# Camera quadcopter for online sale

**Who and why**
- For first-time pilots from 14 years who want live video without the price of a filming drone.
- We sell online, so it travels by parcel. Returns come mostly from transit damage, broken propellers and short flights.

**Product**
- A ready-to-fly toy quadcopter with a tilting camera and height hold.

**Volume and price**
- 100,000 a year.
- Retail price $60; factory cost at most $20, without handset and box.

**Size and mass**
- With propellers fitted, within 350 x 350 x 145 mm, to suit our carton.
- Flying mass 145 g.

**Flight**
- Supply 3.7 V, to suit our charger; mean power about 20 W.
- Hover for 0.13 h (about 8 minutes) on a full charge.
- Works with our 2.4 GHz handset at 80 m.
- Indoors, or outdoors in dry, calm weather.

**Camera**
- 0.3 megapixel live view by WiFi, recording to a microSD card.
- Tilts from level to straight down (90 degrees) from the handset, in 2 s or less.
- No visible shake from the rotors in the picture.
- A landing with the camera at any angle must not break the camera or its tilt.

**Safety**
- A short circuit must not start a fire.
- If a propeller is blocked, all of them stop within half a second.

**Shipping and care**
- Survives ten drops of its carton from 0.8 m.
- The buyer changes the battery without tools, and a propeller with one small screwdriver.

**Design reasoning**

**What the brief asks of the structure**

The mass budget is 145 g. My parts add up to an estimated 166 g, so I size everything for 166 g, or 1.63 N. Each rotor then lifts 0.41 N in hover. The other load cases are a blocked propeller, a carton drop, and a landing on the lens.

**1. Lifting 166 g on 20 W: large, slow, geared propellers**

- Four 135 mm propellers need 5.6 W of ideal power in hover, and an estimated 10 W at the shafts (4 x 5 mN m x 508 rad/s).
- Direct drive with 65 mm propellers would need 135/65 times as much, about 21 W. That is more than the whole supply.
- The motors are coreless brushed ones of 8.5 x 20 mm, wound for 17,000 rpm/V. They give 0.56 mN m per ampere. Through 9 to 64 teeth (7.1 to 1), the hover current of 1.25 A gives 5.0 mN m before friction, just what the propeller needs. At 2 A they give 8.0 against a peak need of 7.
- Speed also fits. 5,900 rpm at the rotor is 42,000 rpm at the motor, which takes 2.5 V plus 0.8 V of winding loss, out of 3.7 V.
- Brushless motors would last longer, but four speed controllers don't suit a $20 cost.

**2. Fitting the carton: a 180 mm square of rotors**

- Shafts on a 180 mm square give 315 mm over the propellers and 45 mm between neighbouring tips.
- With the same gap, the full 350 mm would take 152 mm propellers. Each arm would grow from 127 to 140 mm, and the shells are already the heaviest group.
- Body and arms are two X-shaped ABS shells that close into a box. Separate arms on a central body would add four joints to screw together and thread wires through.
- The walls are 0.9 mm. From a gate at the crown, plastic flows about 145 mm to a pod, or 160 times the wall, so I go no thinner.
- A half lap lines up the seam, and 24 screws enter from below.

**3. Keeping a 0.3 mm module gear in mesh**

- One nylon carrier holds both motor and rotor shaft, so the 10.95 mm centre distance doesn't depend on the shells.
- The steel shaft runs in two oil-filled bushes with centres 18.4 mm apart. Ball bearings would cost more, and the lift is only 0.6 N.
- At peak torque the teeth carry 7 N mm / 9.6 mm = 0.73 N.
- The propellers are polypropylene, which bends in a knock. Each sits on a square and is held by one screw under a push-fit cap.

**4. Changing the cell above a camera**

- The camera mount fills the underside, so a bottom hatch is out. The 750 mAh cell (43 x 25 x 8.5 mm) slides out through a door in the flank.
- A moulded latch opens with a fingernail at 3 to 4 N. Plug and socket come out with the cell.

**5. Tilting the camera without breaking it**

- A stabilised two-axis gimbal would add a motor and sensors, so there is one driven axis, with a 2 g servo.
- Even if all 33 g of mount and camera hung 10 mm off the axis, tilting would take 3.2 N mm. The drive is rated at 15.
- The lens barrel's rim swings 31.7 mm from the tilt axis. With that axis 26 mm above the floor, the rim would reach 5.7 mm below the skids and the craft could come to rest on its lens. So the legs are 15 mm longer than that, which costs about 0.7 g. The axis lies 41 mm up, and the rim clears the floor by 9.3 mm at any tilt.
- A stone or a hard landing can still strike the lens. At a lever of 18 mm the craft's weight makes 29 N mm, about the servo's stall torque of 30.
- The camera therefore rides on a hollow axle, and the servo turns it only through an O-ring clutch that slips at about 20 N mm.

**6. Keeping 81 Hz out of the picture**

- The rotors hover at 4,850 rpm, or 81 Hz. A rigid mount would pass all of that.
- Four hollow silicone balls of about 0.5 N/mm each carry some 27 g, which bounces at √(2,000/0.027)/2π = 43 Hz. About 40% of the shake should pass. Balls 3.5 times as stiff would resonate with the rotors.

**7. Switching 5.5 A and sensing a blocked rotor**

- The push switch is rated at 1 A, so it only steers a main transistor on the flight board.
- A 10 milliohm shunt for each motor shows the controller a jam. A protected cell and fuses guard against short circuits.
- Height hold needs a barometer, which sits under foam. A 31 mm quarter-wave wire on the board is the antenna for the handset's signal.
- Motor and lamp pairs run inside the arms. The servo's wires run through the hollow camera arm, and the camera's lead has a loop for tilt.

**Making it, at 100,000 a year**

- Shells, pod covers, door, bay roof, hub caps, damper plates, ball caps, post, camera arm and camera case: injection-moulded ABS. They need draft and even walls. The hub caps are chromed and the mount is painted.
- Carriers, pinions and propeller stems: moulded nylon. Main gears and servo horn: moulded acetal.
- Propellers, skids and lamp lenses: moulded polypropylene. One pad of each skid has 0.8 mm of room for shrinkage.
- Rotor shafts: cold headed, knurled, hardened, ground and plated, with diameters that step down from the head.
- Damper balls: pressed silicone, stripped off a core.
- Boards: FR4, surface mounted.
- Bought: motors, bushes, cell, servo, switch, lens and video modules, connectors, antenna, O-ring, foams, grommet, and 54 tapping screws of 1.4 mm.

**Putting it together**

1. Build four drives: bushes, motor with pinion, shaft with gear, stem, cover.
2. Fit lenses, lamp boards, switch, sockets, door and bay roof into the lower shell, then the flight board.
3. Set in the drives, connect the leads and close the upper shell. Screw on the skids, whose pads cover the four root screws.
4. Close the arm round servo and horn, and the camera round the axle. Join the mount through its balls, screw it under the belly and plug in its two leads.
5. Fit propellers and caps. Slide in the cell.

To change a motor, take off all four propellers, both skids and the upper shell. The pod cover then lifts over the stem.

**Check against the brief**

- Size: met, 315 x 315 x 143 mm, with the camera at any tilt.
- Mass 145 g: missed, at an estimated 166 g. The walls go no thinner, so 145 g would take smaller shells and a smaller camera. Is it firm, or would you accept about 170 g, with the larger cell below?
- 3.7 V: met, with one lithium cell. About 20 W: to be tested; 5.5 A x 3.7 V = 20.4 W, or 20.7 W with 5.6 A at 170 g. Friction comes on top, so measure the hover current before you fix the cell's size.
- 0.13 h of hover: missed, by estimate. 0.75 Ah / 5.5 A = 0.136 h, but that empties the cell. With a reserve I expect 6 to 7 minutes. The cell must grow to about 900 mAh: at 170 g, hovering takes 5.6 A x 0.13 h = 0.73 Ah, which leaves 19% in reserve. It adds 4 g and needs a longer bay, whose door, latch and roof have to be laid out anew.
- 80 m range: to be tested.
- Height hold: to be tested; the barometer is there, its firmware isn't written yet.
- Live view and microSD: provided; picture and recording to be tested.
- Tilt of 90 degrees: met, in flight and on the ground, between moulded stops. Time: to be tested; 1.5 s at 60 degrees/s.
- Picture shake: to be tested.
- Landing at any camera angle: to be tested. Standing, the lens clears the floor by 9.3 mm. A landing at 1 m/s, as after a fall of 50 mm, stretches the damper balls by about 1,000 / (2π x 43) = 3.7 mm, which leaves 5.6 mm for the skids to give. What they give has to be measured, and the height limit leaves only 1.6 mm more. A weak spot remains if the lens is still struck between about 30 and 76 degrees: the lever is then too short for the weight alone to slip the clutch. Work out whether axle and arm bear that blow.
- Blocked propeller: missed, by estimate. The sensing is there; the firmware, planned to cut all four motors in 0.2 s, is still to be written. But the free rotors then coast. At about 2.5 kg mm² each, drag takes 2.5 x 508 / 5,000 = 0.25 s just to halve their speed, and twice as long to halve it again. The flight board needs a brake for each motor.
- Short circuit and carton drops: to be tested. A stalled motor whose transistor fails closed draws up to 3.7 V / 0.4 ohm = 9 A, which the 10 A fuse lets pass. Unless motor and wires bear that safely, each motor needs its own fuse.
- Battery without tools: met; a fingernail opens the latch, the tab draws out the cell and the plug parts by hand. Propeller with one screwdriver: met; a 1.5 mm flat blade fits the cap's notch (2.2 x 0.5 mm) and the screw's slots.
- $20: not costed; price parts, moulds and assembly before release. Brushed motors, plain bushes, one tilt axis, passive damping and one set of drive mouldings for all four rotors serve it.
- Indoors, or outdoors in calm weather: to be tested. Lift is an estimated 240 g at 3.7 V and 220 g at 3.5 V, only 1.4 and 1.3 times the 170 g with the larger cell. It will climb gently and cope poorly with wind. If control suffers, it needs less mass or stronger motors.

The model that follows still has the 750 mAh cell, its short bay and a flight board without motor brakes. All three must be changed before you release it for tooling. Your answer on the mass must come first too, since a lighter craft means new shells.

design.py (build123d, millimetres) builds the pieces and their assembly, and ends with product, the parts list, where each made piece names the folder of its shop programs. Its other words: bodies: what moves as one, the first standing still; joins: how the copies of a body hold; joints: a tree, each at 0 in the pose drawn; after: joints that move first; holds_by: the pair that keeps a setting, or hand, or load; stops: copies that meet at the end of a range; couples: gears, screws, belts and cables; cables: drawn only; order: each copy with the way it comes from, and how far; show: about six seconds of the product at work; comes_out: pulls right out; limbs: a latch, tab or flap that bends as part of its piece; yearly: how many are made in a year; spec: the ratings, loads, sizes and flows of such a product; drives: what moves each axis; tools: tool points with their payload; balances: it walks, flies, swims or balances. Part 1 of 3:

FILE: design.py
"""Camera quadcopter: X shell, four geared rotors, two skids, and a tilting camera on a damped mount."""
import math
from bisect import bisect
from functools import cache
from itertools import accumulate

from build123d import *


# ---- The whole craft. The nose points to -y. Heights of shell and drive count from the seam between the shells.
SEAM = 110
SHAFT_SQUARE = 180
REACH = SHAFT_SQUARE / math.sqrt(2)
ARM_ANGLES = (45, 135, 225, 315)
ROTOR_NAMES = ("rear left", "rear right", "front right", "front left")
ROTOR_HANDS = (1, -1, 1, -1)  # 1 turns anticlockwise from above
BLADE_ANGLES = (-27, 24, -37, 33)
SKIN = 0.9  # of the shells
WALL, CASE_WALL, LID_WALL = 0.9, 1, 1.1  # small pieces, the cases of pods and mount, and the flat faces of post, caps and bezel
RIB = 0.8
DRAFT = 1
RIB_DRAFT = 0.6
SHUT_OFF = 3.5  # the lean of faces on which the mould's halves meet
CORNER_R, RIB_ROOT_R = 0.5, 0.3  # inside corners between walls, and at the root of a low rib
PLAY = 0.1
PRESS, PINION_PRESS, RIB_PRESS = 0.06, 0.03, 0.1  # with a knurl or ring, on the motor's knurled shaft end, and on ribs
LEAD_IN = 0.3

# ---- Tapping screws 1.4 and their bosses
SCREW_D, SCREW_HEAD_D, SCREW_HEAD_H = 1.4, 2.7, 1.15
SHORT_SCREW, LONG_SCREW = 4, 6
PILOT_D, CLEAR_D, WELL_D = 1.1, 1.6, 3.1
BOSS_D, WELL_BOSS_D = 2.8, 4.8

# ---- Hull: station from the centre, half width, height, depth, and how full the section is above and below the seam
HULL = ((0, 27, 23, 17, 2, 2.4), (20, 26.8, 21.5, 17, 2, 2.4), (35, 25.4, 19, 16.9, 2, 2.4), (45, 22.5, 17.2, 16.5, 2, 2.4),
        (57, 17.9, 15.1, 15.7, 2.1, 2.3), (67, 15.1, 13.6, 14.2, 2.1, 2.3), (77, 12.9, 12.5, 12, 2.2, 2.3),
        (88, 11, 11.6, 9.6, 2.4, 2.4), (100, 10, 11.1, 7.6, 2.6, 2.6), (110, 11.2, 11, 7.1, 2.8, 2.8),
        (118, 14, 11, 7, 3.1, 2.8), (123, 15.75, 11, 7, 3.2, 2.8), (REACH, 16.3, 11, 7, 3.2, 2.8))
WAIST, NECK = 45, 100  # stations of the rim between two arms, and of an arm's narrowest place
BELLY_DEPTH, BELLY_HALF, BELLY_SLOPE, BELLY_NOSE, BELLY_BOW = 28.7, 37, 1.8, 10, 120
FLOOR = SKIN - BELLY_DEPTH

# ---- Features of one arm: u along it from the centre, v across
GILL_STATIONS, GILL_V, GILL_W, GILL_SWEEP = (69.5, 64, 58.5), (7.2, 2.1), 2, 0.3
WINDOW_U, WINDOW_V, WINDOW_SILL = (113.8, 121.2), (10.4, 13.3), 3.7
SCOOP_CENTRE, SCOOP_U, SCOOP_ARC = 127.5, (129.5, 135), ((11, 7.3), (14, 6.3), (17, 2.7))
NOSE_U, NOSE_D, NOSE_TOP, NOSE_FOOT = 142, 6.2, 4.6, -10
CUP_R, CUP_FOOT, CUP_TAIL_R, CUP_TAIL_TOP, CUP_TAIL_FOOT = 12.3, -13.7, 4.3, 17.5, 11
CUP_VENT_D, CUP_VENT_R = 5.5, 6.6
POD_VENT, POD_VENT_R, POD_VENT_ANGLE = (5.4, 2), 14, 110
NECK_SCREW, EAR_SCREW, SCREW_SEAT = (99, 6.4), (111.5, 7.5), -4.4
SHELL_SCREWS = [(u, s * v) for u, v in (NECK_SCREW, EAR_SCREW) for s in (1, -1)] + [(NOSE_U, 0)]
ROOT_SCREW, ROOT_SEAT, ROOT_JOINT, SPIGOT_H = 55.5, 3, 4, 1  # at the arm's root, over the skid's pad
LAP_END, LAP_LIP, LAP_H, LAP_PLAY = 104, 0.42, 0.8, 0.06  # the half lap along the seam
TAB_STATIONS, TAB_HIGH, TAB_LONG = (20, 62, 88), 1.4, 1.6
CROSS_RIB_STATIONS, CROSS_RIB_HIGH = (36, ROOT_SCREW), 1.8
LENS_U, LENS_H, LENS_TILT, LENS_AXES, LENS_SUNK, LENS_WALL = 80.3, -8.3, 12, (20.4, 8.3, 9), 2, 0.8
LAMP_BOARD, LAMP_PEG_X, LAMP_PEG_D, LAMP_PAD, LED_STATIONS = (26, 6, 0.8), 10.5, 1.4, (-3.5, 1.3), (-7, 0, 7)
PAD_U, PAD_W, PAD_H = (42.3, 59.8), 9.4, -17.6
PAD_PEG, PAD_PEG_D, PAD_SCREW = 45.2, 2.2, (49.3, 2.6)
PAD_FLOAT = 0.8  # one round peg locates a skid; its other pad has so much room along the skid, for shrinkage

# ---- Rotor drive: one spur stage of 9 to 64
MODULE, PINION_TEETH, GEAR_TEETH, SHIFT, BACKLASH = 0.3, 9, 64, 0.35, 0.08
MOTOR_OFFSET = MODULE * (PINION_TEETH + GEAR_TEETH) / 2
MOTOR_D, MOTOR_LONG, MOTOR_SHAFT_D, MOTOR_SHAFT_LONG, MOTOR_FOOT = 8.5, 20, 1, 5, -5  # coreless 8520
PINION_FOOT, PINION_W = -10, 3.2
GEAR_FOOT, GEAR_W, GEAR_RIM_D, GEAR_HUB_D, GEAR_HUB = -9.6, 2, 16.4, 4.2, (-11.2, -6.6)
GEAR_HOLES, GEAR_HOLE_D, GEAR_HOLE_R = 6, 4, 5.2
SHAFT_D, SHAFT_SEAT_D, SHAFT_PIN_D, SHAFT_PIN_LONG, SHAFT_HEAD_D, SHAFT_HEAD_H = 1.95, 2.2, 1.8, 4.8, 3.2, 0.8
BUSH_BORE, BUSH_D, BUSH_LONG, BUSH_OUT = 2, 3.5, 3, 0.4  # sintered bushes, which stand so far out of the tower
CARRIER_FOOT, CARRIER_DECK, CARRIER_T, CARRIER_R = -6, -3.5, 1, 13
TOWER_D, TOWER_TOP, TOWER_BORE, NOSE_EAR_D = 4.9, 14.6, 2.9, 3.4
SLEEVE_D, SLEEVE_BORE, SLEEVE_TOP = 10.4, 9, 5
POD_RIB_ANGLES, GUSSET_ANGLES = (-90, -45, 45, 90), (-120, 0, 120)

# ---- Pod cover, propeller and hub
COVER_R, COVER_TOP, COVER_FOOT, COVER_HOLE_D = 12.3, 10, 4.5, 6.5
COVER_UNDER = COVER_TOP - CASE_WALL
COVER_RIB_D, COVER_RIB_R, COVER_RIB_FOOT = 2.6, 11.7, 5.7
MOTOR_CAP_R, MOTOR_CAP_TOP, MOTOR_CAP_TAPER, MOTOR_CAP_SLOT = 7.3, 20.7, 7, 1.7
STEM_D, STEM_FOOT, STEM_TOP = 6.2, 15.4, 22.9
SQUARE, SQUARE_H = 3.8, 3.5
HUB_D, HUB_H, HUB_RECESS_D, HUB_WEB = 10.6, 6.6, 8.4, 0.9
DOME_D, DOME_H, DOME_SPIGOT = 10.4, 3.9, 1.8
DOME_RING, DOME_RING_DOWN, DOME_PRESS, PRY_NOTCH = 0.08, 1.1, 0.03, (2.2, 0.5)
PROPELLER_D = 135
# Blade: radius, height of its middle above the hub's foot, slope of the chord, greatest thickness
BLADE = ((3, 3.3, 0.52, 1.5), (12, 3.6, 0.39, 1.15), (24, 3.9, 0.32, 0.95), (45, 4.4, 0.28, 0.9), (69, 4.9, 0.25, 0.85))
BLADE_CAMBER, BLADE_STRIP, BLADE_EDGE, BLADE_TIP = 0.009, 11, 0.3, 3.5  # the trailing edge's thickness, and the length of the blunt, rounded tip
BLADE_NOSE, BLADE_TAIL = 0.15, 0.25  # the shares of the chord over which the section swells and thins
BLADE_CHORDS = ((0, 6.2), (3.5, 7), (12, 13.4), (24, 18.4), (40, 17.2), (62, 12.6), (90, 6))  # radius, chord before the tip is rounded

# ---- Cell bay, door, switch and flight board
BAY_X, BAY_SIDES, BAY_LINTEL, BAY_SILL = 32.2, (-25.5, 16.7), -16.2, 30.65
CELL_SIZE, CELL_BACK, CELL_RAIL, CELL_TAB = (43, 25, 8.5), -15, 0.5, (9, 6, 0.2)  # pouch cell 852540 with its pull tab
CELL_END, GUIDE_HALF = CELL_BACK + CELL_SIZE[0], CELL_SIZE[1] / 2 + 0.2
GUIDE_H, GUIDE_FLARE, PAIR_PLACE = 3.5, (5, 1.4), (1.5, -20.05)  # the cell's guides; its plug and socket lie beside them
CELL_RAIL_Y, CELL_SWELL, ROOF_BARS = 7, 0.5, (-9, 6, 20.5)
DOOR_AXIS, DOOR_SIDES, DOOR_T, DOOR_PIN_D, DOOR_PIN_LONG = (29.5, -17.2), (-22.2, 13.9), 1.2, 1.4, 1.5
DOOR_RIBS, DOOR_RIB_H, HINGE_SCREW = (-8, 8), 0.5, (26.9, -23.9)
LATCH_ROOT, LATCH_TOOTH, LATCH_BEAM, LATCH_T, LATCH_CATCH, LATCH_GAP = 0, (-19, -17), 2.9, 2.4, 0.7, 1.3  # it lets go at about 3 N
LATCH_TIP_T, LATCH_PAD, LATCH_PAD_H, LATCH_SWING, DOOR_SWING, CELL_TRAVEL = 2, (-14, 12), 6.4, 3.4, 90, 60
TRAY_FOOT, BOARD_FOOT, ROOF_W, ROOF_RIB = -16.4, -13, 2.2, 1.3
BOARD_SIZE, BOARD_T, BOARD_HOLE, BOARD_HOLE_D = 38, 0.8, (15.5, 16), 1.7
# Plugs and sockets: section, then length. The cell's pair has a pitch of 2.0, the mount's two one of 1.25
CELL_SOCKET, CELL_PLUG, MOUNT_SOCKET, MOUNT_PLUG, PLUG_IN = (4.2, 6.4, 7), (3, 5.2, 6.5), (3.5, 5.5, 7.5), (2.3, 4.3, 6.5), 3.4
SUPPLY_PITCH, SIGNAL_PITCH, HOOK_W, HOOK_T, HOOK_BARB = 2, 1.25, 3.4, 1.1, 0.45
MOUNT_SOCKETS = [(s * 3.35, 21) for s in (-1, 1)]  # for the video module and the servo
SWITCH_Y, SWITCH_SIZE, BUTTON_D, BUTTON_OUT, BUTTON_TRAVEL = -28, 7, 5.2, 3, 1.5
SWITCH_PITCH, SWITCH_ROWS, SWITCH_PIN_H, BRIDGE_SCREW_X, BRIDGE_BOSS_D, BRIDGE_TOP = 2, 5, 2.5, 5.6, 3.8, -14
BRIDGE_SCREWS = [(s * BRIDGE_SCREW_X, SWITCH_Y) for s in (-1, 1)]
# Sockets and pads on the flight board
MOTOR_SOCKET, LAMP_SOCKET, CAMERA_SOCKET, SERVO_SOCKET = (15.3, 9.6), (9.9, 16), (-3.4, 15.7), (3.4, 15.7)
ANTENNA_D, ANTENNA_LONG = 0.6, 31  # a quarter wave at 2.4 GHz
SWITCH_SOCKET, ANTENNA_PAD, SUPPLY_PAD, BAROMETER, FOAM_SIZE = (3.2, -15.7), (-3.5, -16.8), (16.6, 3.6), (8.6, -2.7), (5, 5, 3)

# ---- Skid, from the floor: height, x from and to, y from and to of a leg's section
SKID_TOP, SKID_PAD_T = SEAM + PAD_H, 1.4
LEG = ((8, 43.4, 47.9, 42.9, 47.2), (55, 43.6, 47.9, 42.9, 47.2), (64, 43.2, 47.6, 42.8, 47.1), (71, 40.7, 46.2, 41.7, 46),
       (79, 37.1, 43.9, 39.7, 43.9), (85, 35.8, 42.8, 38.5, 42.7), (91.5, 35.6, 42.5, 38.1, 42.3))
SKID_FOOT_H, SKID_FOOT_Y, SKID_GROOVE, RAIL_GROOVE, RAIL_GROOVES = 0.7, (27, 39.5), 1.7, 2.2, 3
KNEE_GROOVE = (70, 89)  # cores the leg where the web stiffens it
WEB = ((42, 91.4), (39.4, 85.5), (43.5, 79), (52, 73), (59.5, 67), (62.5, 61))  # its free edge: station, height
WEB_T, WEB_SHIFT, WEB_PANEL = 3.4, 0.8, 1.1  # along x

# ---- Damped mount, from the floor
BALL_X, BALL_Y, BALL_D, BALL_NECK_D, BALL_FLANGE_D, BALL_FLANGE_H = 22.2, (-27, 17), 14.2, 7.6, 13.4, 1.5
BALL_CAP_D, BALL_PLUG_LONG = 13.6, 2.8
# Balls of 30 Shore A give 0.5 N/mm each: the camera bounces at 43 Hz, half the rotors' speed
BALL_WALL, SPOKE_ROOTS, SPOKE_END, SADDLE_GAP = 0.5, (11, 7), 5, 0.2
PLATE_T, LOWER_PLATE, UPPER_PLATE, EYE_D = 1.5, 64.3, 77.1, 14
MOUNT_X, MOUNT_Y, MOUNT_PAD, MOUNT_PEG_D = 11, (-24.5, 24), (10, 7), 2
POST_D, POST_H, POST_SCREW_Y, PLATE_HUB_D, PLATE_HUB_H, PLATE_PAD_H = 19.2, 8.8, 6.7, 22, 2, 0.8
PLATE_BARS, SCREW_FLOOR = (-17, 9), 1  # cross bars of the upper plate, and the wall under a screw's head
BALL_PLACES = [(s * BALL_X, y) for y in BALL_Y for s in (-1, 1)]
MOUNT_SCREWS = [(s * MOUNT_X, y) for y in MOUNT_Y for s in (-1, 1)]

# ---- Camera arm and camera: x as in the craft, y upward from the tilt axis, z forward
TILT_Y, TILT_Z, TILT_RANGE = 4.5, 41, 90
DRUM_D, DRUM_X, DRUM_UP, DRUM_CAP_D, DRUM_CAP_X = 29, (27.6, 41.8), 3, 22.6, 46.3
ARM_T, ARM_W, ARM_BEND_R, ARM_ROOT, ARM_PEG_X, ARM_PEG_D = 4.5, 10, 6, -2.5, 11.5, 2.2
ARM_BEND_X = DRUM_X[1] - ARM_BEND_R - 0.3
DRUM_SCREW_X, DRUM_SCREW_Y, CASE_SCREW_SEAT = 37.5, 11.6, 2
SERVO_SIZE, SERVO_FACE, SERVO_END, SERVO_TAB_X, SERVO_TAB = (14.4, 16, 8.2), 29.8, 4.2, (32.6, 33.6), 2.2  # 2 g micro servo
CRADLE_W, SERVO_GRIP = 0.9, 0.03  # the drum's screws squeeze the servo in two cradles, by so much a side
SPLINE_D, SPLINE_FLATS, SPLINE_LONG = 3.9, 3.2, 2.6
NECK_D, NECK_X, AXLE_D = 13.7, 25, 11.8
# The arm's hollow axle reaches to the camera's middle and carries it on two lands; the servo only turns it
JOURNAL_D, AXLE_TIP_D, AXLE_END, LAND_X, LAND_W, RUNNING = 10, 7, 0.3, 2.3, 1.2, 0.2
STOP_LUG = (7.5, 2)  # its reach from the axis, and its width: it meets a rib at each end of the tilt
# The horn drives the camera through an O-ring of 60 Shore A, which slips at about 20 N mm, under the servo's stall
HORN_D, HORN_HUB_D, HORN_HUB_X, CLUTCH_X, CLUTCH_RING, CLUTCH_SQUEEZE = 2.8, 5.6, (26.2, 29.4), -2, (4, 1.5), 0.2
CLUTCH_BORE = CLUTCH_RING[0] + 2 * CLUTCH_RING[1] * (1 - CLUTCH_SQUEEZE)
CAMERA_X, CAMERA_DOWN, CAMERA_SIZE, CAMERA_R = 2, 3, (39, 38, 31.4), 5.5
HUMP_X, HUMP_H, HUMP_HALF = (-8, 6), 3.5, 4.3
SIDE_D, SIDE_X, SIDE_CAP_D, SIDE_CAP_LONG, CARD_SLOT = 30.2, -26.5, 27, 5.5, (11.6, 1.3)
BARREL_D, BARREL_LONG, BARREL_BORE = 32.4, 9.6, 30.3
FACE_RECESS, FACE_RING_D, FACE_SCREW_Y = (26, 12.4, 1.2), 10, 10.5
GATE_FLAT = 0.4  # on the bezel's lower edge and the side cap's flange, where it keeps the gate's vestige off the case
LENS_BASE, LENS_BASE_H, LENS_BARREL_D, LENS_EYE_D = 8.5, 3.8, 7, 4
LENS_POCKET_H, LENS_FOAM, FOAM_SQUEEZE, RIBBON_W = 2.2, (8, 1), 0.3, 4.5
VIDEO_BOARD, VIDEO_X, VIDEO_SCREWS, VIDEO_TOP = (24, 20, 0.8), -18.5, [(-11, s * 7.8) for s in (-1, 1)], -1
CARD_HOLDER, CARD = (15, 14, 1.85), (14.1, 11.2, 1)  # push-push holder for microSD, and the card's room in it
GROMMET_X, GROMMET_BORE, GROMMET_HOLE, GROMMET_D, GROMMET_LIP, GROMMET_GROOVE = -11.3, 2, 3.2, 5, 0.8, 1
CAMERA_SCREWS = [(sx * (CAMERA_SIZE[0] / 2 - CAMERA_R), sy * (CAMERA_SIZE[1] / 2 - CAMERA_R)) for sx, sy in ((1, 1), (1, -1), (-1, -1))]
CAMERA_JOINT = 4  # the rear half's screw wells reach so far into the front half
CAMERA_TAB_X, CAMERA_TAB_H = 8.5, 2.5  # the front half's tabs line up the rims
CAMERA_HALF = CAMERA_SIZE[2] / 2
CAMERA_WALL_X = CAMERA_X + CAMERA_SIZE[0] / 2 - CASE_WALL
FACE_FRONT, LENS_BACK = CAMERA_HALF + BARREL_LONG - 0.4, CAMERA_HALF + LENS_FOAM[1] - FOAM_SQUEEZE


# ================================================================ Plain helpers
def level(z):
    return Plane.XY.offset(z)


def both(x, y):
    return [(x, y), (x, -y)]


def corners(x, y):
    return [(x, y), (-x, y), (-x, -y), (x, -y)]


def on_arm(angle, u, v=0):
    """x and y of a point of the arm at that angle."""
    c, s = math.cos(math.radians(angle)), math.sin(math.radians(angle))
    return u * c - v * s, u * s + v * c


def drafted(plan, start, end, taper=DRAFT):
    """A sketch extruded from one height to another, up or down, and narrowing on the way."""
    with BuildPart() as prism:
        extrude(plan, amount=abs(end - start), dir=(0, 0, 1))
        if taper:
            add([solid.draft(solid.faces().filter_by(Plane.XY, reverse=True), Plane.XY, taper) for solid in prism.solids()], mode=Mode.REPLACE)
        if end < start:
            mirror(about=Plane.XY, mode=Mode.REPLACE)
    return prism.part.translate((0, 0, start))


def pillars(places, d, start, end, taper=RIB_DRAFT):
    """Round bosses, pegs or holes with draft: d across at their end, and wider toward their start."""
    with BuildSketch() as plan:
        with Locations(*places):
            Circle(d / 2 + abs(end - start) * math.tan(math.radians(taper)))
    return drafted(plan.sketch, start, end, taper)


def pilots(places, start, end):
    """Deep pilot holes, upward: straight where the screw cuts its thread, and with draft beyond."""
    with BuildSketch() as plan:
        with Locations(*places):
            Circle(PILOT_D / 2)
    return drafted(plan.sketch, start, start + SHORT_SCREW, 0) + drafted(plan.sketch, start + SHORT_SCREW, end, RIB_DRAFT)


def block(xs, ys, start, end, taper=RIB_DRAFT, radius=0):
    """A rib or pad with draft: it spans xs and ys at its start, and narrows toward its end."""
    with BuildSketch() as plan:
        with Locations((sum(xs) / 2, sum(ys) / 2)):
            Rectangle(abs(xs[1] - xs[0]), abs(ys[1] - ys[0]))
        if radius:
            fillet(plan.vertices(), radius)
    return drafted(plan.sketch, start, end, taper)


def about(middle, size):
    return middle - size / 2, middle + size / 2


def turned(points):
    """A solid of revolution about z, from the corners of its half section (radius, height); a third size rounds that corner."""
    with BuildPart() as solid:
        with BuildSketch(Plane.XZ) as section:
            with BuildLine():
                Polyline(*(point[:2] for point in points), close=True)
            make_face()
            for r, z, rounding in (point for point in points if len(point) > 2):
                fillet(section.vertices().sort_by_distance((r, z))[0], rounding)
        revolve(axis=Axis.Z)
    return solid.part


def rooted(rib, floor, radius=CORNER_R):
    """A rib or post from that floor upward, with a fillet round its root."""
    bounds = rib.bounding_box()
    with BuildPart() as standing:
        add(rib)
        add(block(wider((bounds.min.X, bounds.max.X), 2), wider((bounds.min.Y, bounds.max.Y), 2), floor, floor - 1, 0))
        ground = standing.faces().filter_by(Plane.XY).filter_by_position(Axis.Z, floor - 0.01, floor + 0.01)[0]
        fillet([edge for root in ground.inner_wires() for edge in root.edges()], radius)
        split(bisect_by=level(floor), keep=Keep.TOP)
    return standing.part


@cache
def slopes(rows):
    rates = [[(v - u) / (b[0] - a[0]) for u, v in zip(a[1:], b[1:])] for a, b in zip(rows, rows[1:])]
    flat = [0] * len(rates[0])
    return [flat, *([2 * p * q / (p + q) if p * q > 0 else 0 for p, q in zip(a, b)] for a, b in zip(rates, rates[1:])), flat]


def read(rows, at):
    """The sizes of a table at any station, on smooth curves through its rows that start and end level."""
    k = min(max(bisect([r[0] for r in rows], at) - 1, 0), len(rows) - 2)
    step = rows[k + 1][0] - rows[k][0]
    t = min(max((at - rows[k][0]) / step, 0), 1)
    return [(1 + 2 * t) * (1 - t) ** 2 * a + t * t * (3 - 2 * t) * b + step * t * (1 - t) * ((1 - t) * p - t * q)
            for a, b, p, q in zip(rows[k][1:], rows[k + 1][1:], *slopes(rows)[k:k + 2])]


# ================================================================ The hull: one flowing skin for body, belly, arms and pods
def across(u, v):
    """How far a point of the plan lies from the arm's spine (0) toward the rim (1), and the hull's sizes there."""
    u, v = max(abs(u), abs(v)), min(abs(u), abs(v))
    station = math.hypot(u, v * read(((WAIST, 1), (NECK, 0)), u)[0])
    row = read(HULL, station)
    return u * v / max(station, 1e-9) / row[0], row


def rim(u, sweep=0):
    """How far out the rim lies on a line that leaves the spine at u, swept outward by that slope."""
    near, far = 0, WAIST / math.sqrt(2)
    for _ in range(45):
        v = (near + far) / 2
        near, far = (v, far) if across(u + sweep * v, v)[0] < 1 else (near, v)
    return near


def rise(u, v, side):
    """How far the skin stands from the seam over a point of the plan; below, the belly blends into the arms."""
    part, (_, high, deep, full_above, full_below) = across(u, v)
    size, full = (high, full_above) if side > 0 else (deep, full_below)
    arm = size * max(1 - part ** full, 0) ** (1 / full)
    x, y = abs(u - v) / math.sqrt(2), abs(u + v) / math.sqrt(2)
    bow = x * x / BELLY_BOW
    flank, nose = (BELLY_HALF - x) * BELLY_SLOPE, (WAIST + bow - y) / (BELLY_NOSE + bow)
    if side > 0 or min(flank, nose) < 1e-6:
        return arm
    belly = sum(d ** -10 for d in (flank, BELLY_DEPTH * nose ** 0.6, BELLY_DEPTH + 1.5)) ** -0.1
    return (arm ** 8 + belly ** 8) ** (1 / 8)


@cache
def half_section(u, hand, side):
    """Evenly spaced points of the skin from the spine to the rim, each with its outward normal."""
    count, fine, e = (12 if side > 0 else 22), 200, 1e-5
    sweep = max(1 - u / NECK, 0) ** 1.5
    wide = rim(u, sweep)
    plan = lambda k: (u + sweep * wide * (1 - (1 - k / fine) ** 3), hand * wide * (1 - (1 - k / fine) ** 3))
    line = [(*plan(k), rise(*plan(k), side) * (k < fine)) for k in range(fine + 1)]
    run = [0, *accumulate(math.dist(a, b) for a, b in zip(line, line[1:]))]
    points = []
    for k in range(count + 1):
        way = run[-1] * k / count
        i = min(bisect(run, way) - 1, fine - 1)
        a, b = plan(i + (way - run[i]) / (run[i + 1] - run[i]))
        fall = (lambda p, q: -rise(p, q, side)) if k < count else (lambda p, q: across(p, q)[0])
        normal = Vector((fall(a + e, b) - fall(a - e, b)) * (u < REACH), fall(a, b + e) - fall(a, b - e), 2 * e * side * (k < count))
        points.append((Vector(a, b, side * rise(a, b, side) * (k < count)), (normal / e).normalized()))
    return points


@cache
def hull(side, inset=0):
    """A quarter of the hull, with its arm along x: above (1) or below (-1) the seam, or the room that lies so far inside it."""
    count, sections = (36 if side > 0 else 54), []
    for u in [*(REACH * k / count for k in range(count)), REACH]:
        halves = []
        for hand in (1, -1):
            line = half_section(u, hand, side)
            points = [p - n * inset for p, n in line]
            first, normal, outward = points[1] - points[0], line[0][1], line[-1][0] - line[0][0]
            at_rim = Vector(outward.X, outward.Y).normalized() * math.tan(math.radians(2 * DRAFT)) - Vector(0, 0, side)
            ways = [(first - normal * first.dot(normal)).normalized() * first.length, at_rim * (points[-1] - points[-2]).length]
            if hand > 0:
                points, ways = points[::-1], [-ways[1], -ways[0]]
            halves.append(Edge.make_spline(points, ways, parameters=list(range(len(points))), scale=False))
        sections.append(Wire(halves))
    skin = Shell([*Shell.make_loft(sections).faces(), Face.revolve(halves[1], 180, Axis((REACH, 0, 0), (0, 0, 1)))])
    outline = [edge for edge in skin.edges() if edge.length > 1 and abs((edge @ 0.5).Z) < 1e-4]
    mitres = []
    for edge in (edge for edge in skin.edges() if abs((edge @ 0.5).X - abs((edge @ 0.5).Y)) < 1e-4):
        at_rim, at_crown = sorted((edge @ 0, edge @ 1), key=lambda p: abs(p.Z))
        outline.append(Edge.make_line((0, 0, 0), at_rim))
        mitres.append(Face(Wire([edge, outline[-1], Edge.make_line((0, 0, 0), at_crown)])))
    return Solid(Shell([*skin.faces(), *mitres, Face(Wire(outline))]))


def four_arms(arm):
    """The whole X from its quarter along x, mirrored left to right and front to rear."""
    quarter = arm.rotate(Axis.Z, ARM_ANGLES[0])
    half = quarter.fuse(quarter.mirror(Plane.YZ), glue=True, tol=1e-5)
    return half.fuse(half.mirror(Plane.XZ), glue=True, tol=1e-5)


def rim_band(outer, inner, deep):
    """A strip that hangs so deep under the seam along both rims of one arm, between two distances from the outside."""
    with BuildSketch() as band:
        for hand in (1, -1):
            rims = [half_section(LAP_END * k / 26, hand, 1)[-1] for k in range(27)]
            with BuildLine():
                outside, inside = (Spline(*(point - normal * inset for point, normal in rims)) for inset in (outer, inner))
                for end in (0, 1):
                    Line(outside @ end, inside @ end)
            make_face()
    return drafted(band.sketch, 0, -deep, 0)


def lens_place():
    """The plane of a lamp lens's rim, on the arm along x."""
    return Location((LENS_U, 0, LENS_H), (0, -LENS_TILT, 0))


def lens_bowl(inset=0, top=0):
    """The oval bowl of a lamp lens, hanging under its rim."""
    with BuildPart() as bowl:
        with BuildSketch():
            Circle(1)
            split(bisect_by=Plane.XZ, keep=Keep.TOP)
        revolve(axis=Axis.X, revolution_arc=180)
    a, b, c = (size - inset for size in LENS_AXES)
    oval = bowl.part.solid().transform_geometry(Matrix([[a, 0, 0, 0], [0, b, 0, 0], [0, 0, c, LENS_SUNK], [0, 0, 0, 1]]))
    return oval.split(level(top), Keep.BOTTOM)


# ================================================================ Upper shell
def scoop(lower=0):
    """What is taken off the outer end of a pod, down to a rounded shelf."""
    with BuildPart() as cut:
        with BuildSketch(Plane.XZ):
            with BuildLine():
                arc = ThreePointArc(*((r - lower * k / 3, h - lower) for k, (r, h) in enumerate(SCOOP_ARC)))
                Polyline(arc @ 1, (18, (arc @ 1).Y), (18, 13), ((arc @ 0).X - 1, 13), arc @ 0)
            make_face()
        revolve(axis=Axis.Z)
        start, end = (u - SCOOP_CENTRE - lower for u in SCOOP_U)
        with BuildSketch(Plane.XZ):
            Polygon((start - 1.5, 14), (end + 1.5, 0), (20, 0), (20, 14), align=None)
        extrude(amount=20, both=True, mode=Mode.INTERSECT)
    return cut.part.translate((SCOOP_CENTRE, 0, 0))


def cover_outline(more=0):
    """The plan of a pod cover: a disc round the rotor shaft, and one under the motor cap."""
    with BuildSketch() as outline:
        Circle(COVER_R + more)
        with Locations((-MOTOR_OFFSET, 0)):
            Circle(MOTOR_CAP_R + more)
    return outline.sketch


@cache
def upper_inside():
    """Bosses, ribs and the lamp's two hold-down posts under one arm of the upper shell."""
    with BuildPart() as inside:
        add(pillars(both(*NECK_SCREW) + both(*EAR_SCREW), BOSS_D, COVER_TOP + 1, CARRIER_DECK + CARRIER_T))
        add(pillars([(NOSE_U, 0)], BOSS_D, SCOOP_ARC[0][1], CARRIER_DECK + CARRIER_T))
        add(pillars([(ROOT_SCREW, 0)], BOSS_D, rise(ROOT_SCREW, 0, 1), ROOT_JOINT))
        for u, v in both(*NECK_SCREW) + both(*EAR_SCREW):
            add(block(about(u, RIB), (v, v * 2), COVER_TOP, 1))
        for x in (-LAMP_PEG_X, LAMP_PEG_X):  # cross-shaped, over the lens's pegs
            u, _, z = (lens_place() * Location((x, 0, 0))).position
            for long, wide in ((SKIN, 3), (3, SKIN)):
                add(block(about(u, long), about(0, wide), rise(u, 0, 1) - SKIN / 2, z - 1, 0.52))
        with Locations(lens_place() * Location((0, 0, -1))):
            Box(2 * LAMP_PEG_X + 5, 5, 2, mode=Mode.SUBTRACT)
    return inside.part


def cross_rib(u, side):
    """A low rib that follows the skin across an arm."""
    wide, high = rim(u), rise(u, 0, side)
    with BuildPart() as rib:
        add(block(about(u, RIB), about(0, 2 * wide - 6), side * (high + 1), side * 4))
        with BuildSketch(Plane.YZ.offset(u)):
            Ellipse(wide - SKIN, high - SKIN - CROSS_RIB_HIGH)
        extrude(amount=2, both=True, mode=Mode.SUBTRACT)
    return rib.part


@cache
def upper_outside():
    with BuildPart() as nose:  # lug for the outermost screw, which may also hold a propeller guard
        add(pillars([(NOSE_U, 0)], NOSE_D - 0.3, 0, NOSE_TOP, 2 * DRAFT))
        fillet(nose.edges().group_by(Axis.Z)[-1], 1.5)
        add(upper_inside().split(Plane.XY, Keep.BOTTOM))
    with BuildPart() as windows:  # cooling air for the motor; their tops are open along the mould's pull
        for hand in (1, -1):
            with BuildSketch(mode=Mode.PRIVATE) as plan:
                near, far = ((u, hand * v) for u, v in zip(WINDOW_U, WINDOW_V))
                Polygon(*[near, far, (far[0], hand * 18), (near[0], hand * 18)][::hand], align=None)
            add(drafted(plan.sketch, WINDOW_SILL, COVER_TOP + 3, -SHUT_OFF))
    with BuildPart() as outside:
        add(hull(1))
        add([scoop(), windows.part], mode=Mode.SUBTRACT)
        add(nose.part)
        add(pillars([(REACH + COVER_RIB_R, 0)], COVER_RIB_D + 0.45, COVER_TOP, COVER_FOOT, SHUT_OFF), mode=Mode.SUBTRACT)  # keys the pod cover
        add(rim_band(LAP_LIP + LAP_PLAY, SKIN - 0.05, LAP_H - PLAY))  # tongue
    return outside.part


@cache
def upper_room():
    with BuildPart() as openings:
        with BuildSketch(level(COVER_FOOT)):
            with Locations((REACH, 0)):
                add(cover_outline(0.25))
        extrude(amount=COVER_TOP, taper=DRAFT)
        with BuildSketch(level(2)):  # gills
            for k, u in enumerate(GILL_STATIONS):
                for hand in (1, -1):
                    inner, outer = GILL_V[0] + 0.9 * k, rim(u - GILL_SWEEP) - GILL_V[1]
                    arc = Edge.make_three_point_arc((u, hand * inner), (u + 0.7, hand * (inner + outer) / 2), (u - GILL_SWEEP, hand * outer))
                    SlotArc(arc, GILL_W + 0.2)
        extrude(amount=HULL[3][2], taper=RIB_DRAFT)
        for u, v in [*SHELL_SCREWS, (ROOT_SCREW, 0)]:  # the pilot holes core the bosses up to the skin
            top = SCOOP_ARC[1][1] - 0.7 if u == NOSE_U else rise(u, abs(v) + PILOT_D / 2, 1)
            add(pilots([(u, v)], ROOT_SEAT if u == ROOT_SCREW else CARRIER_DECK, top - SKIN))
    with BuildPart() as room:
        add(hull(1, SKIN))
        add([scoop(SKIN), upper_inside(), *(cross_rib(u, 1) for u in CROSS_RIB_STATIONS)], mode=Mode.SUBTRACT)
        add(openings.part)
    return room.part


def make_upper_shell():
    with BuildPart() as shell:
        add(upper_outside())
        add(upper_room(), mode=Mode.SUBTRACT)
        add(four_arms(shell.part), mode=Mode.REPLACE)
    return shell.part


# ================================================================ Lower shell
def gear_cup(inset=0):
    """The drop-shaped cup under a pod; its tail slopes up to the arm and holds the pinion."""
    foot = CUP_FOOT + inset
    with BuildPart() as cup:
        for z, less, tail in ((-4, 0, CUP_TAIL_TOP), (foot + 0.7, 0.3, CUP_TAIL_FOOT + 0.4), (foot, 0.9, CUP_TAIL_FOOT)):
            big, small = CUP_R - inset - less, CUP_TAIL_R - inset - less
            turn = 180 - math.degrees(math.acos((big - small) / tail))
            shoulder, tip = Vector(on_arm(turn, big)), Vector(on_arm(turn, small)) - Vector(tail, 0)
            with BuildSketch(Plane((REACH, 0, z))):
                with BuildLine():
                    ThreePointArc((shoulder.X, -shoulder.Y), (big, 0), shoulder)
                    Line(shoulder, tip)
                    ThreePointArc(tip, (-tail - small, 0), (tip.X, -tip.Y))
                    Line((tip.X, -tip.Y), (shoulder.X, -shoulder.Y))
                make_face()
        loft(ruled=True)
    return cup.part


def skid_pad(inset, start, end, taper=DRAFT):
    with BuildSketch() as plan:
        with Locations((sum(PAD_U) / 2, 0)):
            SlotOverall(PAD_U[1] - PAD_U[0] - 2 * inset, PAD_W - 2 * inset)
    return drafted(plan.sketch, start, end, taper)


def pad_slot(place, d, room):
    """A hole in a pad, drawn out by so much along the skid."""
    with BuildSketch() as slot:
        with Locations(place):
            SlotCenterToCenter(room, d, rotation=90 - ARM_ANGLES[0]) if room else Circle(d / 2)
    return slot.sketch


def skid_screws():
    """One screw to a pad, on the inner side of the skid's web."""
    return corners(*on_arm(ARM_ANGLES[0], *PAD_SCREW))


def rim_ribs(inward, outward, thick, start, end, taper=RIB_DRAFT):
    """Ribs square to the rim of one arm, between two distances from the outside."""
    rib = block((-inward, -outward), about(0, thick), start, end, taper)
    rims = [half_section(u, hand, 1)[-1] for u in TAB_STATIONS for hand in (1, -1)]
    return [Plane(point, x_dir=normal, z_dir=(0, 0, 1)) * rib for point, normal in rims]


def root_boss():
    """The tall boss at an arm's root, whose top takes the end of the upper shell's boss."""
    return pillars([(ROOT_SCREW, 0)], WELL_BOSS_D - 0.2, PAD_H + 0.5, ROOT_JOINT + SPIGOT_H)


def root_well():
    """The well of the root screw; the skid's larger peg stands in its mouth."""
    return pillars([(ROOT_SCREW, 0)], WELL_D, PAD_H - 1, ROOT_SEAT)


@cache
def lower_outside():
    with BuildPart() as arm:
        add(gear_cup())
        add(pillars([(NOSE_U, 0)], NOSE_D - 0.7, 0, NOSE_FOOT, 2 * DRAFT))
        add(skid_pad(-0.1, -12, PAD_H))
        add(rim_ribs(SKIN + 0.15 + TAB_LONG, SKIN + 0.15, RIB, 0, TAB_HIGH, 5))  # tabs back the upper shell's rim
        add(root_boss().split(Plane.XY, Keep.TOP))
    with BuildPart() as wells:
        add(pillars(SHELL_SCREWS, WELL_D, NOSE_FOOT - 1, SCREW_SEAT))
        add(root_well())
    with BuildPart() as outside:
        add(hull(-1))
        split(bisect_by=level(-BELLY_DEPTH), keep=Keep.TOP)
        add(arm.part)
        add(wells.part, mode=Mode.SUBTRACT)
    return outside.part


def wider(sides, more):
    return sides[0] - more, sides[1] + more


def bay_outside():
    """The mouth of the cell bay, which stands out of the belly's +x flank."""
    return block((8, BAY_X + 0.2), wider(BAY_SIDES, 0.2), -9, -BELLY_DEPTH, radius=1)


def leaning(xs):
    """What lies between two stations at the belly's floor, and narrows upward at the lean of a shut-off."""
    return block(wider(xs, 2 * math.tan(math.radians(SHUT_OFF))), about(0, 2 * WAIST), FLOOR - 2, BAY_LINTEL, SHUT_OFF)


def doorway():
    """The opening for the door; it is deeper at the sill than at the lintel."""
    return block((DOOR_AXIS[0], BAY_X + 2), wider(DOOR_SIDES, 0.5), -BELLY_DEPTH - 1, BAY_LINTEL) & leaning((BAY_SILL, WAIST))


def bay_room():
    with BuildPart() as room:
        add(block((6, BAY_X - SKIN + 0.2), wider(BAY_SIDES, 0.2 - SKIN), -7, FLOOR))
        fillet(room.edges().group_by(Axis.Z)[0].filter_by(Axis.X), CORNER_R)
    return room.part


def hook_block(x, y, across_y, start, end):
    """A block as wide as a socket's hooks, which taper from their roots."""
    return block(about(x, 2 * HOOK_W), about(y, across_y), start, end) & leaning(about(x, HOOK_W))


def hook_rooms():
    """The room between the two hooks that hold each of the mount's sockets, from the belly's outside up to their barbs."""
    return [hook_block(x, y, MOUNT_SOCKET[0] + 0.4, -BELLY_DEPTH, FLOOR + MOUNT_SOCKET[2] + PLAY) for x, y in MOUNT_SOCKETS]


def socket_hooks():
    """For each socket two hooks with a lead-in, and a stop at each end."""
    barbs, grip, (side, middle) = FLOOR + MOUNT_SOCKET[2] + PLAY, MOUNT_SOCKET[0] - 2 * HOOK_BARB, MOUNT_SOCKETS[1]
    with BuildPart() as hooks:
        for x, y in MOUNT_SOCKETS:
            add(hook_block(x, y, MOUNT_SOCKET[0] + 0.4 + 2 * HOOK_T, FLOOR - 0.3, barbs + 1.6))
        with BuildSketch(Plane.YZ):
            half = [(grip / 2, barbs), (grip / 2, barbs + 0.5), (MOUNT_SOCKET[0] / 2 + 0.2, barbs + 1.6)]
            Polygon(*((middle + y, z) for y, z in half), *((middle - y, z) for y, z in half[::-1]), align=None)
        extrude(amount=side + HOOK_W, both=True, mode=Mode.SUBTRACT)
        add(hook_rooms(), mode=Mode.SUBTRACT)
        for x in (-2 * side, 0, 2 * side):
            add(block(about(x, 2 * (side - PLAY) - MOUNT_SOCKET[1]), about(middle, MOUNT_SOCKET[0]), FLOOR - 0.3, FLOOR + 3))
    return hooks.part


def cell_guide(hand):
    """A guide along the cell, which flares toward the doorway and ends as the door's stop."""
    end, (long, aside) = DOOR_AXIS[0] - DOOR_T / 2 - 0.05, GUIDE_FLARE
    face = [(-BOARD_HOLE[0] - 0.5, GUIDE_HALF), (end - long, GUIDE_HALF), (end, GUIDE_HALF + aside)]
    back = [(end, GUIDE_HALF + aside + 0.6), (end - 0.6, GUIDE_HALF + aside + 0.7), *((x, y + RIB) for x, y in face[1::-1])]
    with BuildSketch() as plan:
        Polygon(*[(x, hand * y) for x, y in face + back][::hand], align=None)
    return rooted(drafted(plan.sketch, FLOOR - 0.3, FLOOR + GUIDE_H, RIB_DRAFT), FLOOR).split(Plane.YZ.offset(end), Keep.BOTTOM)


def bay_inside():
    """What stands on the belly's floor: guides and rails for the cell, posts, door jambs, the switch's pocket and the sockets' hooks."""
    base = FLOOR - 0.3
    with BuildPart() as inside:
        add(rooted(pillars(corners(*BOARD_HOLE), BOSS_D, base, BOARD_FOOT - 1), FLOOR))
        add(rooted(pillars(MOUNT_SCREWS, BOSS_D, base, FLOOR + 4.8), FLOOR))
        add(rooted(pillars(BRIDGE_SCREWS, BOSS_D, base, TRAY_FOOT), FLOOR))
        add(pillars([HINGE_SCREW], BOSS_D, base, TRAY_FOOT))
        add(socket_hooks())
        add(rooted(block((CELL_BACK - 0.1 - WALL, CELL_BACK - 0.1), about(0, 8), base, TRAY_FOOT - 4), FLOOR))
        for hand, door, bay in zip((-1, 1), DOOR_SIDES, BAY_SIDES):
            add(cell_guide(hand))
            for x in (-BOARD_HOLE[0], BOARD_HOLE[0]):
                add(block(about(x, RIB), (hand * (GUIDE_HALF + 0.3), hand * BOARD_HOLE[1]), base, TRAY_FOOT))
            add(rooted(block((CELL_BACK - 0.5, CELL_END - 1), about(hand * CELL_RAIL_Y, RIB), base, FLOOR + CELL_RAIL), FLOOR, RIB_ROOT_R))
            add(block((DOOR_AXIS[0] - 1.6, BAY_X - 0.1), (door + hand * 0.2, bay - hand * 0.1), base, TRAY_FOOT))
            add(block(about(DOOR_AXIS[0], DOOR_PIN_D + 0.2), (door - hand, door + hand * (DOOR_PIN_LONG + 0.2)),
                      TRAY_FOOT + 1, DOOR_AXIS[1] - DOOR_PIN_D / 2 - 0.05), mode=Mode.SUBTRACT)
        for y in (-CELL_RAIL_Y, CELL_RAIL_Y):  # the rails start with a ramp
            with Locations(Location((CELL_END - 1, y, FLOOR), (0, 15, 0))):
                Box(6, 3 * RIB, 2, align=(Align.CENTER, Align.CENTER, Align.MIN), mode=Mode.SUBTRACT)
        pocket = SWITCH_SIZE + 2 * PLAY  # its four walls keep the button in line with its hole
        add(block(about(0, pocket + 2 * RIB), about(SWITCH_Y, pocket + 2 * RIB), base, FLOOR + 3))
        add(block(about(0, pocket), about(SWITCH_Y, pocket), FLOOR + 4, base - 1), mode=Mode.SUBTRACT)
    return inside.part

@cache
def lower_room():
    with BuildPart() as pockets:
        add(gear_cup(SKIN))
        add(skid_pad(SKIN - 0.1, -11, PAD_H + SKIN))
    with BuildPart() as inside:  # bosses, seats of the motor carrier and ribs of one arm
        add(pillars(both(*EAR_SCREW), WELL_BOSS_D, -8, CARRIER_DECK))
        add(pillars(both(*NECK_SCREW), WELL_BOSS_D, -8, CARRIER_DECK + 2 * CARRIER_T))
        add(pillars(both(*NECK_SCREW), BOSS_D + PLAY, 0, CARRIER_DECK + CARRIER_T, 8), mode=Mode.SUBTRACT)
        for u, v in both(*NECK_SCREW) + both(*EAR_SCREW):
            add(block(about(u, 2.4), (v * 1.27, v * 2), -8, CARRIER_DECK))
        add(pillars([(NOSE_U, 0)], WELL_BOSS_D, -6.5, CARRIER_DECK))
        for angle in POD_RIB_ANGLES:
            with Locations(Location((REACH, 0, 0), angle)):
                add(block((CUP_R - SKIN + 0.2, CARRIER_R + 4), about(0, RIB + 0.1), -7, CARRIER_DECK))
                add(block((CARRIER_R + PLAY, CARRIER_R + 4), about(0, RIB), CARRIER_DECK, CARRIER_DECK + 1.5, 5))
        add(rim_ribs(SKIN + 0.4 + TAB_LONG, -1, RIB + 0.35, -14, 0))
        add(root_boss())
    with BuildPart() as holes:
        add(pillars(SHELL_SCREWS, CLEAR_D, 0, SCREW_SEAT - 0.5, 0))
        add(pillars([(NOSE_U, 0)], NOSE_EAR_D + 0.3, 0, CARRIER_DECK))
        add(pillars([(ROOT_SCREW, 0)], BOSS_D + PLAY, ROOT_JOINT + 2 * SPIGOT_H, ROOT_JOINT, 8))
        add(pillars([(ROOT_SCREW, 0)], CLEAR_D, ROOT_JOINT, ROOT_SEAT - 0.5, 0))
        add(drafted(pad_slot((PAD_PEG, 0), PAD_PEG_D + PLAY, PAD_FLOAT), PAD_H + 2, PAD_H - 1, RIB_DRAFT))
        add(rim_band(LAP_LIP, SKIN + PLAY, LAP_H))  # rebate
        with BuildSketch(mode=Mode.PRIVATE) as vents:  # an oval opening on each side of the gear cup
            for angle in (-POD_VENT_ANGLE, POD_VENT_ANGLE):
                with Locations(Vector(REACH, 0) + Vector(on_arm(angle, POD_VENT_R))):
                    SlotOverall(POD_VENT[0] + 0.1, POD_VENT[1] + 0.1, rotation=angle + 90)
        add(drafted(vents.sketch, -1, CUP_FOOT / 2 - 1, RIB_DRAFT))
        add(pillars([Vector(REACH, 0) + Vector(on_arm(45 + 90 * k, CUP_VENT_R)) for k in range(4)], CUP_VENT_D, CUP_FOOT + 2, CUP_FOOT - 1))
        add(lens_bowl(-0.03, 1).moved(lens_place()))
        add(pillars([PAD_SCREW], PILOT_D, PAD_H + 6, PAD_H - 1, 0))
    with BuildPart() as room:
        add(hull(-1, SKIN))
        split(bisect_by=level(FLOOR), keep=Keep.TOP)
        add(pockets.part)
        add([inside.part, pillars([PAD_SCREW], BOSS_D, PAD_H + 0.5, PAD_H + 5)], mode=Mode.SUBTRACT)
        add(holes.part)
    return room.part


def floor_holes():
    """Pilot holes, and the holes for pegs, button, plugs and latch in the belly's floor."""
    with BuildPart() as holes:
        add(pillars(corners(*BOARD_HOLE), PILOT_D, BOARD_FOOT, BOARD_FOOT - LONG_SCREW - 1, 0))
        add(pillars(MOUNT_SCREWS, PILOT_D, FLOOR + 5, FLOOR - 2, 0))
        add(pillars(BRIDGE_SCREWS, PILOT_D, TRAY_FOOT, BRIDGE_TOP - LONG_SCREW - 1, 0))
        add(pillars([HINGE_SCREW], PILOT_D, TRAY_FOOT, FLOOR + 1, 0))
        add(pillars([(-MOUNT_X, 0), (MOUNT_X, 0)], MOUNT_PEG_D + PLAY, FLOOR + 0.5, FLOOR - 2))
        add(pillars([(0, SWITCH_Y)], BUTTON_D + 0.4, FLOOR + 0.5, FLOOR - 2))
        for x, y in MOUNT_SOCKETS:
            add(block(about(x, MOUNT_PLUG[1] + 0.4), about(y, MOUNT_PLUG[0] + 0.4), FLOOR + 0.5, FLOOR - 2))
        add(block((DOOR_AXIS[0] - 1.7, DOOR_AXIS[0] + 2 * PLAY), wider(LATCH_TOOTH, 0.4), FLOOR + 0.5, FLOOR - 2))
    return holes.part


def bay_walls():
    """What shows of the bay's mouth outside the hull; it ends half a wall deep in the skin."""
    quarter = hull(-1, SKIN / 2).rotate(Axis.Z, ARM_ANGLES[0])
    return bay_outside().cut(quarter, quarter.mirror(Plane.XZ))


def make_lower_shell():
    with BuildPart() as shell:
        add(lower_outside())
        add(lower_room(), mode=Mode.SUBTRACT)
        add(four_arms(shell.part), mode=Mode.REPLACE)
        add(bay_walls())
        add(bay_room(), mode=Mode.SUBTRACT)
        add(bay_inside())
        add([floor_holes(), doorway(), *hook_rooms()], mode=Mode.SUBTRACT)
    return shell.part


# ================================================================ Lamps
def make_lens():
    board_top = -LAMP_BOARD[2]
    with BuildPart() as pegs:  # they carry the lamp board
        add(pillars([(-LAMP_PEG_X, 0), (LAMP_PEG_X, 0)], 2.1, -LENS_AXES[2], board_top))
        add(pillars([(-LAMP_PEG_X, 0), (LAMP_PEG_X, 0)], LAMP_PEG_D - 0.1, board_top, 0, 3))
    with BuildPart() as lens:
        add(lens_bowl())
        add(lens_bowl(LENS_WALL) - pegs.part, mode=Mode.SUBTRACT)
    return lens.part


def make_lamp_board():
    with BuildPart() as board:
        with BuildSketch():
            RectangleRounded(*LAMP_BOARD[:2], 1)
            with GridLocations(2 * LAMP_PEG_X, 0, 2, 1):
                Circle((LAMP_PEG_D + PLAY) / 2, mode=Mode.SUBTRACT)
        extrude(amount=LAMP_BOARD[2])
    return board.part


# ================================================================ Rotor drive, about the rotor shaft; the motor lies toward -x
def gear_outline(teeth, shift, backlash=0):
    """Involute teeth of 20 degrees, with one tooth on -x."""
    pressure = math.radians(20)
    pitch = MODULE * teeth / 2
    base, root, tip = pitch * math.cos(pressure), pitch + MODULE * (shift - 1.25), pitch + MODULE * (shift + 1)
    involute = lambda r: math.tan(math.acos(min(base / r, 1))) - math.acos(min(base / r, 1))
    thick = MODULE * (math.pi / 2 + 2 * shift * math.tan(pressure)) - backlash
    half = lambda r: math.degrees(thick / (2 * pitch) + involute(pitch) - involute(r))
    start = max(base, root)
    with BuildSketch() as outline:
        with BuildLine():
            for k in range(teeth):
                middle = 180 + 360 * k / teeth
                for hand in (-1, 1):
                    ThreePointArc(*(on_arm(middle + hand * half(r), r) for r in (start, 0.6 * start + 0.4 * tip, tip)))
                    if start > root:
                        Line(*(on_arm(middle + hand * half(start), r) for r in (root, start)))
                Line(on_arm(middle - half(tip), tip), on_arm(middle + half(tip), tip))
                Line(on_arm(middle + half(start), root), on_arm(middle + 360 / teeth - half(start), root))
        make_face()
    return outline.sketch


def make_pinion():
    with BuildPart() as pinion:
        extrude(gear_outline(PINION_TEETH, SHIFT), amount=PINION_W, dir=(0, 0, 1))
        bore = (MOTOR_SHAFT_D - PINION_PRESS) / 2
        add(turned([(0, 0), (bore, 0), (bore, PINION_W - 0.2), (bore + 0.15, PINION_W), (0, PINION_W)]), mode=Mode.SUBTRACT)
    return pinion.part


def make_main_gear():
    (foot, top), hub, bore = GEAR_HUB, GEAR_HUB_D / 2, (SHAFT_SEAT_D - PRESS) / 2
    web = GEAR_FOOT + (GEAR_W - WALL) / 2
    with BuildPart() as gear:
        extrude(gear_outline(GEAR_TEETH, -SHIFT, BACKLASH).moved(Location((0, 0, GEAR_FOOT))), amount=GEAR_W, dir=(0, 0, 1))
        add(pillars([(0, 0)], GEAR_RIM_D, GEAR_FOOT - 1, web, 5), mode=Mode.SUBTRACT)
        add(pillars([(0, 0)], GEAR_RIM_D, GEAR_FOOT + GEAR_W + 1, web + WALL, 5), mode=Mode.SUBTRACT)
        add(turned([(0, foot), (hub - 0.05, foot), (hub, web + WALL / 2), (hub - 0.1, top), (0, top)]))
        add(turned([(0, foot), (bore + 0.2, foot), (bore, foot + LEAD_IN), (bore, top), (0, top)]), mode=Mode.SUBTRACT)
        with BuildSketch(level(web)):
            with PolarLocations(GEAR_HOLE_R, GEAR_HOLES):
                Circle(GEAR_HOLE_D / 2)
        extrude(amount=WALL, mode=Mode.SUBTRACT)
    return gear.part


def shaft_profile():
    """Head under the gear, knurled gear seat, journal, and the knurled pin for the propeller stem."""
    (foot, top), end = GEAR_HUB, STEM_FOOT + SHAFT_PIN_LONG
    head, seat, journal, pin = SHAFT_HEAD_D / 2, SHAFT_SEAT_D / 2, SHAFT_D / 2, SHAFT_PIN_D / 2
    return [(0, foot - SHAFT_HEAD_H), (head - 0.2, foot - SHAFT_HEAD_H), (head, foot - SHAFT_HEAD_H + 0.2), (head, foot), (seat, foot),
            (seat, top - 0.6), (journal, top - 0.2), (journal, STEM_FOOT - 0.1), (pin, STEM_FOOT + 0.15), (pin, end - LEAD_IN), (pin - 0.15, end), (0, end)]


def make_rotor_shaft():
    return turned(shaft_profile())


def carrier_ears():
    """Where three of the shell's screws clamp the carrier: two toward the arm, one at the nose."""
    return [*both(EAR_SCREW[0] - REACH, EAR_SCREW[1]), (NOSE_U - REACH, 0)]


def make_carrier():
    deck, motor = CARRIER_DECK + CARRIER_T, [(-MOTOR_OFFSET, 0)]
    seat = (BUSH_D - PRESS) / 2
    with BuildPart() as carrier:
        with BuildSketch(level(CARRIER_DECK)):
            Circle(CARRIER_R)
            Circle(CARRIER_R - 1.4, mode=Mode.SUBTRACT)
            with PolarLocations(CARRIER_R / 2 - 0.3, 3):
                Rectangle(CARRIER_R - 0.6, 1.4)
            with Locations((-MOTOR_OFFSET / 2, 0)):
                Rectangle(MOTOR_OFFSET, 3.4)
            *inner, nose = carrier_ears()
            for ear in inner:
                SlotCenterPoint(((ear[0] - MOTOR_OFFSET) / 2, ear[1] / 2), ear, BOSS_D + 1)
            SlotCenterPoint((CARRIER_R, 0), nose, NOSE_EAR_D)
            with Locations(*carrier_ears()):
                Circle(CLEAR_D / 2, mode=Mode.SUBTRACT)
        extrude(amount=CARRIER_T)
        middle = CARRIER_DECK + CARRIER_T / 2
        add(pillars([(0, 0)], TOWER_D, middle, TOWER_TOP))
        add(pillars([(0, 0)], TOWER_D + 0.3, middle, CARRIER_FOOT))
        add(pillars(motor, SLEEVE_D, middle, SLEEVE_TOP))
        add(pillars(motor, SLEEVE_D + 0.1, middle, CARRIER_FOOT))
        add(block((-MOTOR_OFFSET, 0), about(0, 1), deck, SLEEVE_TOP))
        for angle in GUSSET_ANGLES:  # gussets, on whose steps the pod cover lies and is centred
            with BuildPart(mode=Mode.PRIVATE) as gusset:
                add(block((0, 7), about(0, 1.1), deck, COVER_TOP))
                with BuildSketch(Plane.XZ):
                    step = COVER_HOLE_D / 2 - 2 * PLAY
                    Polygon((6.8, deck), (8, deck), (8, COVER_TOP), (step - 0.2, COVER_TOP), (step, COVER_UNDER), (step + 1.2, COVER_UNDER), align=None)
                extrude(amount=1, both=True, mode=Mode.SUBTRACT)
            add(gusset.part.rotate(Axis.Z, angle))
        add(pillars(motor, SLEEVE_BORE - 0.2, SLEEVE_TOP, MOTOR_FOOT), mode=Mode.SUBTRACT)
        add(pillars(motor, 4.6, MOTOR_FOOT + 1, CARRIER_FOOT - 1), mode=Mode.SUBTRACT)
        grip = (MOTOR_D - RIB_PRESS) / 2
        with BuildPart(mode=Mode.PRIVATE) as ribs:  # four ribs grip the motor's can and leave cooling gaps
            add(turned([(grip, MOTOR_FOOT - 0.2), (SLEEVE_BORE / 2 + 0.2, MOTOR_FOOT - 0.2), (SLEEVE_BORE / 2 + 0.2, SLEEVE_TOP - 0.2),
                        (SLEEVE_BORE / 2, SLEEVE_TOP - 0.2), (grip, SLEEVE_TOP - 1.2)]))
            add(block(about(0, 12), about(0, 1.6), MOTOR_FOOT - 1, SLEEVE_TOP) + block(about(0, 1.6), about(0, 12), MOTOR_FOOT - 1, SLEEVE_TOP), mode=Mode.INTERSECT)
        with Locations(Location((-MOTOR_OFFSET, 0, 0), 45)):
            add(ribs.part)
        low, high, middle = CARRIER_FOOT + BUSH_LONG - BUSH_OUT, TOWER_TOP - BUSH_LONG + BUSH_OUT, (CARRIER_FOOT + TOWER_TOP) / 2  # each bush stops on a shoulder
        add(turned([(0, CARRIER_FOOT), (seat + 0.12, CARRIER_FOOT), (seat, CARRIER_FOOT + LEAD_IN), (seat, low), (TOWER_BORE / 2 + 0.1, low),
                    (TOWER_BORE / 2, middle), (TOWER_BORE / 2 + 0.1, high), (seat, high), (seat, TOWER_TOP - LEAD_IN),
                    (seat + 0.12, TOWER_TOP), (0, TOWER_TOP)]), mode=Mode.SUBTRACT)
    return carrier.part


def motor_cap(inset=0):
    """The tapered cap over the motor, or the room that lies so far inside it."""
    slope, foot, top = math.tan(math.radians(MOTOR_CAP_TAPER)), COVER_UNDER - 2 * inset, MOTOR_CAP_TOP - inset
    radius = lambda z: MOTOR_CAP_R - inset - (z - COVER_UNDER) * slope
    with BuildPart() as cap:
        add(turned([(0, foot), (radius(foot), foot), (radius(top), top), (0, top)]))
        fillet(cap.edges().group_by(Axis.Z)[-1], max(1.2 - inset, CORNER_R))
    return cap.part.translate((-MOTOR_OFFSET, 0, 0))


def cover_notches():
    """The cover's skirt is open toward the arm, and clears the nose boss."""
    return [block((-20, -4), (-20, 20), COVER_FOOT - 1, COVER_UNDER, 3), block((COVER_R - 1.5, 20), about(0, BOSS_D + 1.2), COVER_FOOT - 1, COVER_RIB_FOOT, 3)]
